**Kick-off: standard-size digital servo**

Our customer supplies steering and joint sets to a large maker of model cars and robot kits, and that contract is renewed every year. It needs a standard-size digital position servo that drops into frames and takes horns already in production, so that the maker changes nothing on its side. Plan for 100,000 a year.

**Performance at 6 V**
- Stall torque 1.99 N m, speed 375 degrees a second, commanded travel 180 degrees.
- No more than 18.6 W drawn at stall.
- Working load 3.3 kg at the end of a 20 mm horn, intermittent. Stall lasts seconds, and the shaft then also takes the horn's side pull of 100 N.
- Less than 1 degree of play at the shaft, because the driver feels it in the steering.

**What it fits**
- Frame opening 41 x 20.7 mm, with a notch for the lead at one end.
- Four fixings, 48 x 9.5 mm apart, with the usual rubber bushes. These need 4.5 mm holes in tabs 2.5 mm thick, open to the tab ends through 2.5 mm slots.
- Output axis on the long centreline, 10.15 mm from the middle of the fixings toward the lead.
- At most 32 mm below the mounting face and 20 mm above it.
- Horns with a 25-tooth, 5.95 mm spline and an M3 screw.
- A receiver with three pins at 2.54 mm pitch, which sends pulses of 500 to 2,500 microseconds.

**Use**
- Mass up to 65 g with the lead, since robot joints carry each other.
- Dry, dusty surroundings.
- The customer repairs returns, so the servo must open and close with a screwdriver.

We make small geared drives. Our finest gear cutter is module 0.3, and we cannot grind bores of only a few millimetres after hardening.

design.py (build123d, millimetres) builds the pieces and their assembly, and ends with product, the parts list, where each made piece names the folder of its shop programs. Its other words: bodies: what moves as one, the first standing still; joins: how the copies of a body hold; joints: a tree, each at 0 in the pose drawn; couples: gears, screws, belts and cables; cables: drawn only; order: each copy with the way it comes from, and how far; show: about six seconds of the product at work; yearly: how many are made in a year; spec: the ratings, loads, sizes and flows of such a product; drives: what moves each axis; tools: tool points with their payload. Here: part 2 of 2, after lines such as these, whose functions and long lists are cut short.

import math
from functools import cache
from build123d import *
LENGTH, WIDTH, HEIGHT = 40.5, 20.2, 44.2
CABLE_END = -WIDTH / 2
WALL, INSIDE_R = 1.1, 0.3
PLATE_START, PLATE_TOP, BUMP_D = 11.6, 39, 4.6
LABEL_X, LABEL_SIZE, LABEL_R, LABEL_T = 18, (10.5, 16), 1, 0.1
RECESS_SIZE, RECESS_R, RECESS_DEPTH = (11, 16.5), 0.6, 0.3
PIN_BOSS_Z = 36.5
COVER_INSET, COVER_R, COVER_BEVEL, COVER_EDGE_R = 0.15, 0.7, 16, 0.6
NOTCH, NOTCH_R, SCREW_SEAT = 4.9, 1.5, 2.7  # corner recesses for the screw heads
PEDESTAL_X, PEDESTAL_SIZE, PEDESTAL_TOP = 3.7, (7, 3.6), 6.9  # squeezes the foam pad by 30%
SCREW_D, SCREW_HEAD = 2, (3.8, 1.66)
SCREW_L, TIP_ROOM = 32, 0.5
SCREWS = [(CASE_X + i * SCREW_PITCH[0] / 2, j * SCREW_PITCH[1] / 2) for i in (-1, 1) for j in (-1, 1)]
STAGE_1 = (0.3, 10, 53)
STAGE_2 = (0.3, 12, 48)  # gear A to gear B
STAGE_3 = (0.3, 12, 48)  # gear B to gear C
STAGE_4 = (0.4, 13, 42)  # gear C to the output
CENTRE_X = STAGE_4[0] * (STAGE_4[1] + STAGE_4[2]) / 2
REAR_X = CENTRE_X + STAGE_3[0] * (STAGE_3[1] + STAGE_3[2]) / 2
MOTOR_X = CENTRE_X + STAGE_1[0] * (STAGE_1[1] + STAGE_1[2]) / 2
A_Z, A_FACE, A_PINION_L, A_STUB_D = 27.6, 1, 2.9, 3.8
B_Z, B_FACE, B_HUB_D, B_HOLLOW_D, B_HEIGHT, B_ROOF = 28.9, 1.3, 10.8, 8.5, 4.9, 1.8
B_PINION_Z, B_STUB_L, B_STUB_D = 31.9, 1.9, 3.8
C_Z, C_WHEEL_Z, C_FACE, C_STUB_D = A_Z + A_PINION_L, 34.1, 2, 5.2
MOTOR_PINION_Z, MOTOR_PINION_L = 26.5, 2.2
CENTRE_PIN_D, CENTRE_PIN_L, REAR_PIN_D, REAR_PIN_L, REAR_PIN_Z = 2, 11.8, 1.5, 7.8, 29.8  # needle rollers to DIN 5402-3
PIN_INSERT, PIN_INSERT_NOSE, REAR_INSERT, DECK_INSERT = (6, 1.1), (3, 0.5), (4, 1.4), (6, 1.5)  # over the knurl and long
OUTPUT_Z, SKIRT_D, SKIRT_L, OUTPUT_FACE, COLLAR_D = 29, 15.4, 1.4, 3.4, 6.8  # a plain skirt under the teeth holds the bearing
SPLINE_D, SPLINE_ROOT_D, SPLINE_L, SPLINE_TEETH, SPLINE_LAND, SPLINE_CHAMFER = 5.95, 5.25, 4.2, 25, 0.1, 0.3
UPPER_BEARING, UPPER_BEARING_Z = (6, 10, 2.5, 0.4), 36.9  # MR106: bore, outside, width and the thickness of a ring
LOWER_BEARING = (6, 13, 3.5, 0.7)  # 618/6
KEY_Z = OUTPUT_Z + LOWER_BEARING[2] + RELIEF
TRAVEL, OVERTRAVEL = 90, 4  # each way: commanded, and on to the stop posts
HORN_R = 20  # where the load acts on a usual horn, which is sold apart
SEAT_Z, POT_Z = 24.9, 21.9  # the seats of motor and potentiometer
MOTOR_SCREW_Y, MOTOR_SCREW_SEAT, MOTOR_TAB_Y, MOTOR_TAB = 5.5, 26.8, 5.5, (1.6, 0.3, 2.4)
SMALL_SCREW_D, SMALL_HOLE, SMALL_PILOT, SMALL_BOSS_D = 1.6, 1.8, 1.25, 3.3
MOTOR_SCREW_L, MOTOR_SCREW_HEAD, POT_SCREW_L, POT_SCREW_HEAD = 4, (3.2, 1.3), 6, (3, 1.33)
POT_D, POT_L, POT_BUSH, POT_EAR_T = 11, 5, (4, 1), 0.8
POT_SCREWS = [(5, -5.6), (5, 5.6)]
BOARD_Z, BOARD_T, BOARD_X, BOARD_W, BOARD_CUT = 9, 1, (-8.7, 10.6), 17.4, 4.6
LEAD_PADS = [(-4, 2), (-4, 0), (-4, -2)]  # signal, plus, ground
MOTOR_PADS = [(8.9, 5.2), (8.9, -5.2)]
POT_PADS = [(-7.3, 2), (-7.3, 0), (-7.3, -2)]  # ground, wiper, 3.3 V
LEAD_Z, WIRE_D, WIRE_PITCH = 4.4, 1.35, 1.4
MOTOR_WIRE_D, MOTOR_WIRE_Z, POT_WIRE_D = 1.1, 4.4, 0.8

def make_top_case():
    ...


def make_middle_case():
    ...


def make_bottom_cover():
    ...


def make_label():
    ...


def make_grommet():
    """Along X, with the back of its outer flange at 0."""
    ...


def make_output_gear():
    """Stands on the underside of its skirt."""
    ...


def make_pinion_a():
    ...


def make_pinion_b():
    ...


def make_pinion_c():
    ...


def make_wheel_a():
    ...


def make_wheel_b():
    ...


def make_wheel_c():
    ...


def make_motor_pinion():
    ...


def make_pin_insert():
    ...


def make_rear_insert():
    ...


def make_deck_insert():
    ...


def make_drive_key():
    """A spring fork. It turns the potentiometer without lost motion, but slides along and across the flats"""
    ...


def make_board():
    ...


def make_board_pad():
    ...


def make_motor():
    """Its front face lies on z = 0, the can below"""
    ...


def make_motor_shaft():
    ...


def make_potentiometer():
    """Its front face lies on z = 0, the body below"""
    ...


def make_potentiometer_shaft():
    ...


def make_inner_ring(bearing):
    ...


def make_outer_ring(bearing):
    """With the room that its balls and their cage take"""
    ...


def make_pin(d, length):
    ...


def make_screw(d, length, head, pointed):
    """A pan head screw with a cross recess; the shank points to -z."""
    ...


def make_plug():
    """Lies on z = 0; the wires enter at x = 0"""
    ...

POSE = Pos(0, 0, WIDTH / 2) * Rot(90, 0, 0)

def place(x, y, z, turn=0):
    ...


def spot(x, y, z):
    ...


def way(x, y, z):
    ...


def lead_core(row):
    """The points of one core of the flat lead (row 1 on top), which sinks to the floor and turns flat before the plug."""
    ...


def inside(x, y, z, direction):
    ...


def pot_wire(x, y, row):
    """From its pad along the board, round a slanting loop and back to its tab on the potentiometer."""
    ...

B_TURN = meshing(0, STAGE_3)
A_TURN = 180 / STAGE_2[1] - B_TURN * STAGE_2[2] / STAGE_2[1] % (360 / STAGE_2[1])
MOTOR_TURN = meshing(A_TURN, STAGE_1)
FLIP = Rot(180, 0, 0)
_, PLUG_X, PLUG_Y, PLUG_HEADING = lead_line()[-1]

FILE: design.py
if __name__ == "__main__":
    assembly = Compound(children=[
        POSE * make_middle_case(),  # Middle case-1
        POSE * make_top_case(),  # Top case-1
        POSE * make_bottom_cover(),  # Bottom cover-1
        *[place(x, y, SCREW_SEAT) * FLIP * make_screw(SCREW_D, SCREW_L, SCREW_HEAD, True) for x, y in SCREWS],  # Case screw
        place(LABEL_X, 0, PLATE_TOP - RECESS_DEPTH) * make_label(),  # Label-1
        place(CABLE_END, 0, LEAD_Z) * make_grommet(),  # Grommet-1
        place(0, 0, OUTPUT_Z) * make_output_gear(),  # Output gear-1
        place(0, 0, KEY_Z) * make_drive_key(),  # Drive key-1
        place(0, 0, UPPER_BEARING_Z) * make_inner_ring(UPPER_BEARING),  # Upper bearing inner ring-1
        place(0, 0, UPPER_BEARING_Z) * make_outer_ring(UPPER_BEARING),  # Upper bearing outer ring-1
        place(0, 0, OUTPUT_Z) * make_inner_ring(LOWER_BEARING),  # Lower bearing inner ring-1
        place(0, 0, OUTPUT_Z) * make_outer_ring(LOWER_BEARING),  # Lower bearing outer ring-1
        place(CENTRE_X, 0, C_Z) * make_pinion_c(),  # Pinion C-1
        place(CENTRE_X, 0, C_WHEEL_Z) * make_wheel_c(),  # Wheel C-1
        place(REAR_X, 0, B_PINION_Z, B_TURN) * make_pinion_b(),  # Pinion B-1
        place(REAR_X, 0, B_Z, B_TURN) * make_wheel_b(),  # Wheel B-1
        place(CENTRE_X, 0, A_Z, A_TURN) * make_pinion_a(),  # Pinion A-1
        place(CENTRE_X, 0, A_Z, A_TURN) * make_wheel_a(),  # Wheel A-1
        place(CENTRE_X, 0, A_Z - DECK_INSERT[1]) * make_pin(CENTRE_PIN_D, CENTRE_PIN_L),  # Centre pin-1
        place(REAR_X, 0, REAR_PIN_Z) * make_pin(REAR_PIN_D, REAR_PIN_L),  # Rear pin-1
        place(CENTRE_X, 0, A_Z) * FLIP * make_deck_insert(),  # Deck insert-1
        place(CENTRE_X, 0, PIN_BOSS_Z) * make_pin_insert(),  # Pin insert-1
        place(REAR_X, 0, PIN_BOSS_Z) * make_rear_insert(),  # Rear insert-1
        place(MOTOR_X, 0, SEAT_Z) * make_motor(),  # Motor-1
        place(MOTOR_X, 0, SEAT_Z) * make_motor_shaft(),  # Motor shaft-1
        place(MOTOR_X, 0, MOTOR_PINION_Z, MOTOR_TURN) * make_motor_pinion(),  # Motor pinion-1
        *[place(MOTOR_X, y, MOTOR_SCREW_SEAT) * make_screw(SMALL_SCREW_D, MOTOR_SCREW_L, MOTOR_SCREW_HEAD, False) for y in (-MOTOR_SCREW_Y, MOTOR_SCREW_Y)],  # Motor screw
        place(0, 0, POT_Z) * make_potentiometer(),  # Potentiometer-1
        place(0, 0, POT_Z) * make_potentiometer_shaft(),  # Potentiometer shaft-1
        *[place(x, y, POT_Z - POT_L) * FLIP * make_screw(SMALL_SCREW_D, POT_SCREW_L, POT_SCREW_HEAD, True) for x, y in POT_SCREWS],  # Potentiometer screw
        place(0, 0, BOARD_Z) * make_board(),  # Control board-1
        place(PEDESTAL_X, 0, PEDESTAL_TOP) * make_board_pad(),  # Board pad-1
        Pos(PLUG_X, PLUG_Y, 0) * Rot(0, 0, math.degrees(PLUG_HEADING)) * make_plug(),  # Plug-1
    ])

UP, DOWN = way(0, 0, 1), way(0, 0, -1)
MOTOR = "brushed DC servo motor 17 x 19, 6 V, 18900 rpm, 1.4 ohm, 9 mN m at 3.4 A, plain 1.5 h6 shaft"
POT = "servo potentiometer 11 mm, 5k linear, 220 deg, flatted 2.5 shaft"
NYLON = {"material": "PA6-GF30", "finish": "#34343c plastic"}


def hinge(name, body, x, z, **more):
    return {"name": name, "type": "hinge", "on": "case", "moves": body, "at": spot(x, 0, z), "axis": UP, **more}


product = {
    "name": "JX PDI-standard-size digital servo",
    "yearly": 100000,
    "pieces": {
        "Top case": {"folder": "top_case", **NYLON},
        "Middle case": {"folder": "middle_case", **NYLON},
        "Bottom cover": {"folder": "bottom_cover", **NYLON},
        "Label": {"folder": "label", "material": "PET", "finish": "#2f9be8 plastic"},
        "Grommet": {"folder": "grommet", "material": "rubber NBR", "finish": "black rubber"},
        "Output gear": {"folder": "output_gear", "material": "stainless steel 420", "finish": "stainless steel"},
        "Drive key": {"folder": "drive_key", "material": "acetal (POM)", "finish": "white plastic"},
        "Wheel A": {"folder": "wheel_a", "material": "brass C360", "finish": "brass"},
        "Wheel B": {"folder": "wheel_b", "material": "brass C360", "finish": "brass"},
        "Wheel C": {"folder": "wheel_c", "material": "alloy steel 42CrMo4", "finish": "steel"},
        "Pinion A": {"folder": "pinion_a", "material": "alloy steel 42CrMo4", "finish": "blackened steel"},
        "Pinion B": {"folder": "pinion_b", "material": "alloy steel 42CrMo4", "finish": "blackened steel"},
        "Pinion C": {"folder": "pinion_c", "material": "alloy steel 42CrMo4", "finish": "blackened steel"},
        "Motor pinion": {"folder": "motor_pinion", "material": "brass C360", "finish": "brass"},
        "Pin insert": {"folder": "pin_insert", "material": "brass C360", "finish": "brass"},
        "Rear insert": {"folder": "rear_insert", "material": "brass C360", "finish": "brass"},
        "Deck insert": {"folder": "deck_insert", "material": "brass C360", "finish": "brass"},
        "Control board": {"folder": "control_board", "material": "FR4", "finish": "green"},
        "Board pad": {"folder": "board_pad", "material": "foam", "finish": "black rubber"},
        "Case screw": {"bought": "TAPPING 2x32"},
        "Potentiometer screw": {"bought": "TAPPING 1.6x6"},
        "Motor screw": {"bought": "ISO7045 M1.6x4"},
        "Centre pin": {"bought": "hardened and ground needle roller 2 x 11.8, DIN 5402-3, diameter 0/-0.002, length h13", "material": "hardened steel", "finish": "steel", "grams": 0.3},
        "Rear pin": {"bought": "hardened and ground needle roller 1.5 x 7.8, DIN 5402-3, diameter 0/-0.002, length h13", "material": "hardened steel", "finish": "steel", "grams": 0.11},
        # At stall, with the horn's pull, the upper bearing carries 200 N and the lower 260 N; their static ratings are 218 and 440 N.
        "Upper bearing inner ring": {"bought": "ball bearing MR106 6 x 10 x 2.5, open, greased", "material": "bearing steel", "finish": "steel", "grams": 0.17},
        "Upper bearing outer ring": {"bought": "ball bearing MR106 6 x 10 x 2.5, open, greased", "material": "bearing steel", "finish": "steel", "grams": 0.38},
        "Lower bearing inner ring": {"bought": "ball bearing 618/6 6 x 13 x 3.5, open, greased, radial clearance MC4 (8 to 13 um)", "material": "bearing steel", "finish": "steel", "grams": 0.45},
        "Lower bearing outer ring": {"bought": "ball bearing 618/6 6 x 13 x 3.5, open, greased, radial clearance MC4 (8 to 13 um)", "material": "bearing steel", "finish": "steel", "grams": 1.45},
        "Motor": {"bought": MOTOR, "material": "steel", "finish": "zinc steel", "grams": 17.5,
                  "threads": [{"male": False, "d": SMALL_SCREW_D, "pitch": 0.35, "from": [0, y, 0], "to": [0, y, -3]} for y in (-MOTOR_SCREW_Y, MOTOR_SCREW_Y)]},
        "Motor shaft": {"bought": MOTOR, "material": "steel", "finish": "steel", "grams": 0.4},
        "Potentiometer": {"bought": POT, "material": "PBT", "finish": "#1f5c3a plastic", "grams": 1.1},
        "Potentiometer shaft": {"bought": POT, "material": "brass", "finish": "brass", "grams": 0.5},
        "Plug": {"bought": "JR plug for power and signal, 6 V DC 3 A (3.5 A peak), 3 gold-plated sockets at 2.54, on a 265 mm supply lead of 24 AWG", "material": "PBT", "finish": "black plastic", "grams": 0.5},
    },
    "bodies": {
        "case": ["Middle case-1"],
        "output": ["Output gear-1", "Drive key-1", "Potentiometer shaft-1", "Upper bearing inner ring-1", "Lower bearing outer ring-1"],
        "gear C": ["Pinion C-1", "Wheel C-1"],
        "gear B": ["Pinion B-1", "Wheel B-1"],
        "gear A": ["Pinion A-1", "Wheel A-1"],
        "rotor": ["Motor shaft-1", "Motor pinion-1"],
    },
    "joins": [
        # The topped teeth of each pinion carry the torque in its wheel's socket.
        ["Pinion A-1", "Wheel A-1", "press"], ["Pinion B-1", "Wheel B-1", "press"], ["Pinion C-1", "Wheel C-1", "press"],
        ["Motor pinion-1", "Motor shaft-1", "press"], ["Drive key-1", "Output gear-1", "press"],
        ["Centre pin-1", "Deck insert-1", "press"], ["Rear pin-1", "Middle case-1", "press"],
        ["Lower bearing outer ring-1", "Output gear-1", "press"], ["Upper bearing outer ring-1", "Top case-1", "press"],
        # The inserts are pressed in hot, so the nylon flows into their knurls
        ["Deck insert-1", "Middle case-1", "press"], ["Pin insert-1", "Top case-1", "press"], ["Rear insert-1", "Top case-1", "press"],
        ["Motor screw-1", "Motor-1", "glue"], ["Motor screw-2", "Motor-1", "glue"],  # thread locker, which a driver can undo
        ["Label-1", "Top case-1", "glue"], ["Board pad-1", "Bottom cover-1", "glue"],
    ],
    "joints": [
        hinge("output", "output", 0, OUTPUT_Z, range=[-TRAVEL, TRAVEL]),  # as commanded; the stop pin meets its posts OVERTRAVEL further on
        hinge("gear C", "gear C", CENTRE_X, C_Z),
        hinge("gear B", "gear B", REAR_X, B_PINION_Z),
        hinge("gear A", "gear A", CENTRE_X, A_Z),
        hinge("rotor", "rotor", MOTOR_X, SEAT_Z),
    ],
    "couples": [
        {"follows": "gear C", "drive": "output", "ratio": -STAGE_4[2] / STAGE_4[1], "between": ["Pinion C-1", "Output gear-1"]},
        {"follows": "gear B", "drive": "gear C", "ratio": -STAGE_3[2] / STAGE_3[1], "between": ["Pinion B-1", "Wheel C-1"]},
        {"follows": "gear A", "drive": "gear B", "ratio": -STAGE_2[2] / STAGE_2[1], "between": ["Pinion A-1", "Wheel B-1"]},
        {"follows": "rotor", "drive": "gear A", "ratio": -STAGE_1[2] / STAGE_1[1], "between": ["Motor pinion-1", "Wheel A-1"]},
    ],
    "drives": [{"joint": "output", "by": ["Motor-1", "Motor shaft-1"], "rated": 0.66, "peak": 1.99, "speed": 375, "brake": False}],
    "tools": [{"on": "Output gear-1", "at": spot(HORN_R, 0, HEIGHT - SPLINE_L / 2), "payload_kg": 3.3}],  # a third of stall at the end of a horn
    # Supply: 4.8 to 6 V from the receiver, 3 A at stall in pulses of 3.4 A, by the red and brown cores of the lead to J1 of the board.
    # 3.3 V rail: regulator U2, 5 mA, for the controller U1 and the potentiometer.
    # Command: pulses of 500 to 2500 us by the orange core to U1, pin 8.
    # Motor: H-bridge Q1 to Q4 (5 A, 20 A in pulses), each gate on an output of its own, by a red and a black wire from the pads M1.
    # Between pulses, and before it reverses, both low sides conduct: the motor brakes with 4.3 A at most, none of it through the plug.
    # Potentiometer: 3.3 V, wiper and ground by three wires from the pads RV1; the wiper goes to U1, pin 9.
    # U1 closes the position loop, holds the duty to 87% at stall, and cuts it to 29% when the output has been blocked for 5 s; its program is not part of this design
    # There is no holding brake, fan or stop button: taking the supply away stops the drive.
    "cables": [
        *[{"d": WIRE_D, "finish": finish,
           "through": [inside(x, y, BOARD_Z, (0, 0, -1)), inside(CABLE_END + COVER_INSET + WALL, row * WIRE_PITCH, LEAD_Z, (-1, 0, 0)), *lead_core(row)]}
          for (x, y), row, finish in zip(LEAD_PADS, (1, 0, -1), ("#f59a4e plastic", "#c4122a plastic", "#55262a plastic"))],
        *[{"d": MOTOR_WIRE_D, "finish": finish,
           "through": [inside(x, y, BOARD_Z, (0, 0, -1)), inside(x + BOARD_Z - MOTOR_WIRE_Z, y, MOTOR_WIRE_Z, (1, 0, 0)),
                       inside(MOTOR_X - MOTOR_TAB[0] / 2, math.copysign(MOTOR_TAB_Y, y), MOTOR_WIRE_Z, (1, 0, 0))]}
          for (x, y), finish in zip(MOTOR_PADS, ("red plastic", "black plastic"))],
        *[{"d": POT_WIRE_D, "finish": finish, "through": pot_wire(x, y, row)}
          for (x, y), row, finish in zip(POT_PADS, (1, 0, -1), ("black plastic", "white plastic", "red plastic"))],
    ],
    "spec": {
        "grams": 55.6, "volts": 6, "watts": 18.6,
        "loads": [{"joint": "output", "newton_metres": 1.99},
                  {"on": "Output gear-1", "newtons": 100, "way": way(0, -1, 0), "at": spot(0, 0, HEIGHT - SPLINE_L / 2)}],  # the horn's pull at stall
        "mates": [["Output gear-1", "M3"]],
    },
    "order": [
        {"put": ["Middle case-1"]},
        {"put": ["Deck insert-1"], "from": UP, "travel": 10},
        {"group": "gear A", "steps": [{"put": ["Wheel A-1"]}, {"put": ["Pinion A-1"], "from": UP, "travel": 5}]},
        {"put": ["@gear A"], "from": way(0, 1, 0), "travel": 22},
        {"put": ["Centre pin-1", "Rear pin-1"], "from": UP, "travel": 12},  # both stay by their press, and the tower keeps gear A on
        {"group": "motor", "steps": [{"put": ["Motor-1", "Motor shaft-1"]}, {"put": ["Motor pinion-1"], "from": UP, "travel": 5}]},  # an anvil backs the shaft's tail, and the ram stops on its tip
        {"put": ["@motor"], "from": DOWN, "travel": 26},
        {"put": ["Motor screw-1", "Motor screw-2"], "from": UP, "travel": 12},
        {"put": ["Potentiometer-1", "Potentiometer shaft-1"], "from": DOWN, "travel": 32},
        {"put": ["Potentiometer screw-1", "Potentiometer screw-2"], "from": DOWN, "travel": 22},
        # Gear side up from here until the top case is on.
        {"group": "gear B", "steps": [{"put": ["Wheel B-1"]}, {"put": ["Pinion B-1"], "from": UP, "travel": 5}]},
        {"put": ["@gear B"], "from": UP, "travel": 12},
        {"group": "output", "steps": [
            {"put": ["Output gear-1"]},
            {"put": ["Drive key-1"], "from": DOWN, "travel": 8},
            {"put": ["Lower bearing inner ring-1", "Lower bearing outer ring-1"], "from": DOWN, "travel": 5}]},
        {"put": ["@output"], "from": UP, "travel": 12},  # with the potentiometer centred and the stop pin at mid travel
        {"group": "gear C", "steps": [{"put": ["Wheel C-1"]}, {"put": ["Pinion C-1"], "from": DOWN, "travel": 5}]},
        {"put": ["@gear C"], "from": UP, "travel": 16},  # pins and meshes are greased; the grease is not drawn
        {"group": "top", "steps": [
            {"put": ["Top case-1"]},
            {"put": ["Pin insert-1", "Rear insert-1"], "from": DOWN, "travel": 14},
            {"put": ["Upper bearing inner ring-1", "Upper bearing outer ring-1"], "from": DOWN, "travel": 14}]},
        {"put": ["@top"], "from": UP, "travel": 20},
        # Gripped across top and middle case, it is turned over and rests on its tabs until the screws are in.
        # The lead, with its grommet threaded on, and the five wires are soldered to the board before it goes in.
        {"put": ["Control board-1"], "from": DOWN, "travel": 10},
        {"group": "bottom", "steps": [
            {"put": ["Bottom cover-1"]},
            {"put": ["Board pad-1", "Grommet-1"], "from": UP, "travel": 6}]},
        {"put": ["@bottom"], "from": DOWN, "travel": 10},
        {"put": ["Plug-1"], "from": [0, 0, 1], "travel": 10},
        {"put": [f"Case screw-{k + 1}" for k in range(len(SCREWS))], "from": DOWN, "travel": 35},
        {"put": ["Label-1"], "from": UP, "travel": 8},
    ],
    "show": [
        {"move": {"output": TRAVEL}, "seconds": 1.2},
        {"move": {"output": -TRAVEL}, "seconds": 2},
        {"move": {"output": 30}, "seconds": 1.4},
        {"move": {"output": -30}, "seconds": 0.8},
        {"move": {"output": 0}, "seconds": 0.6},
    ],
}
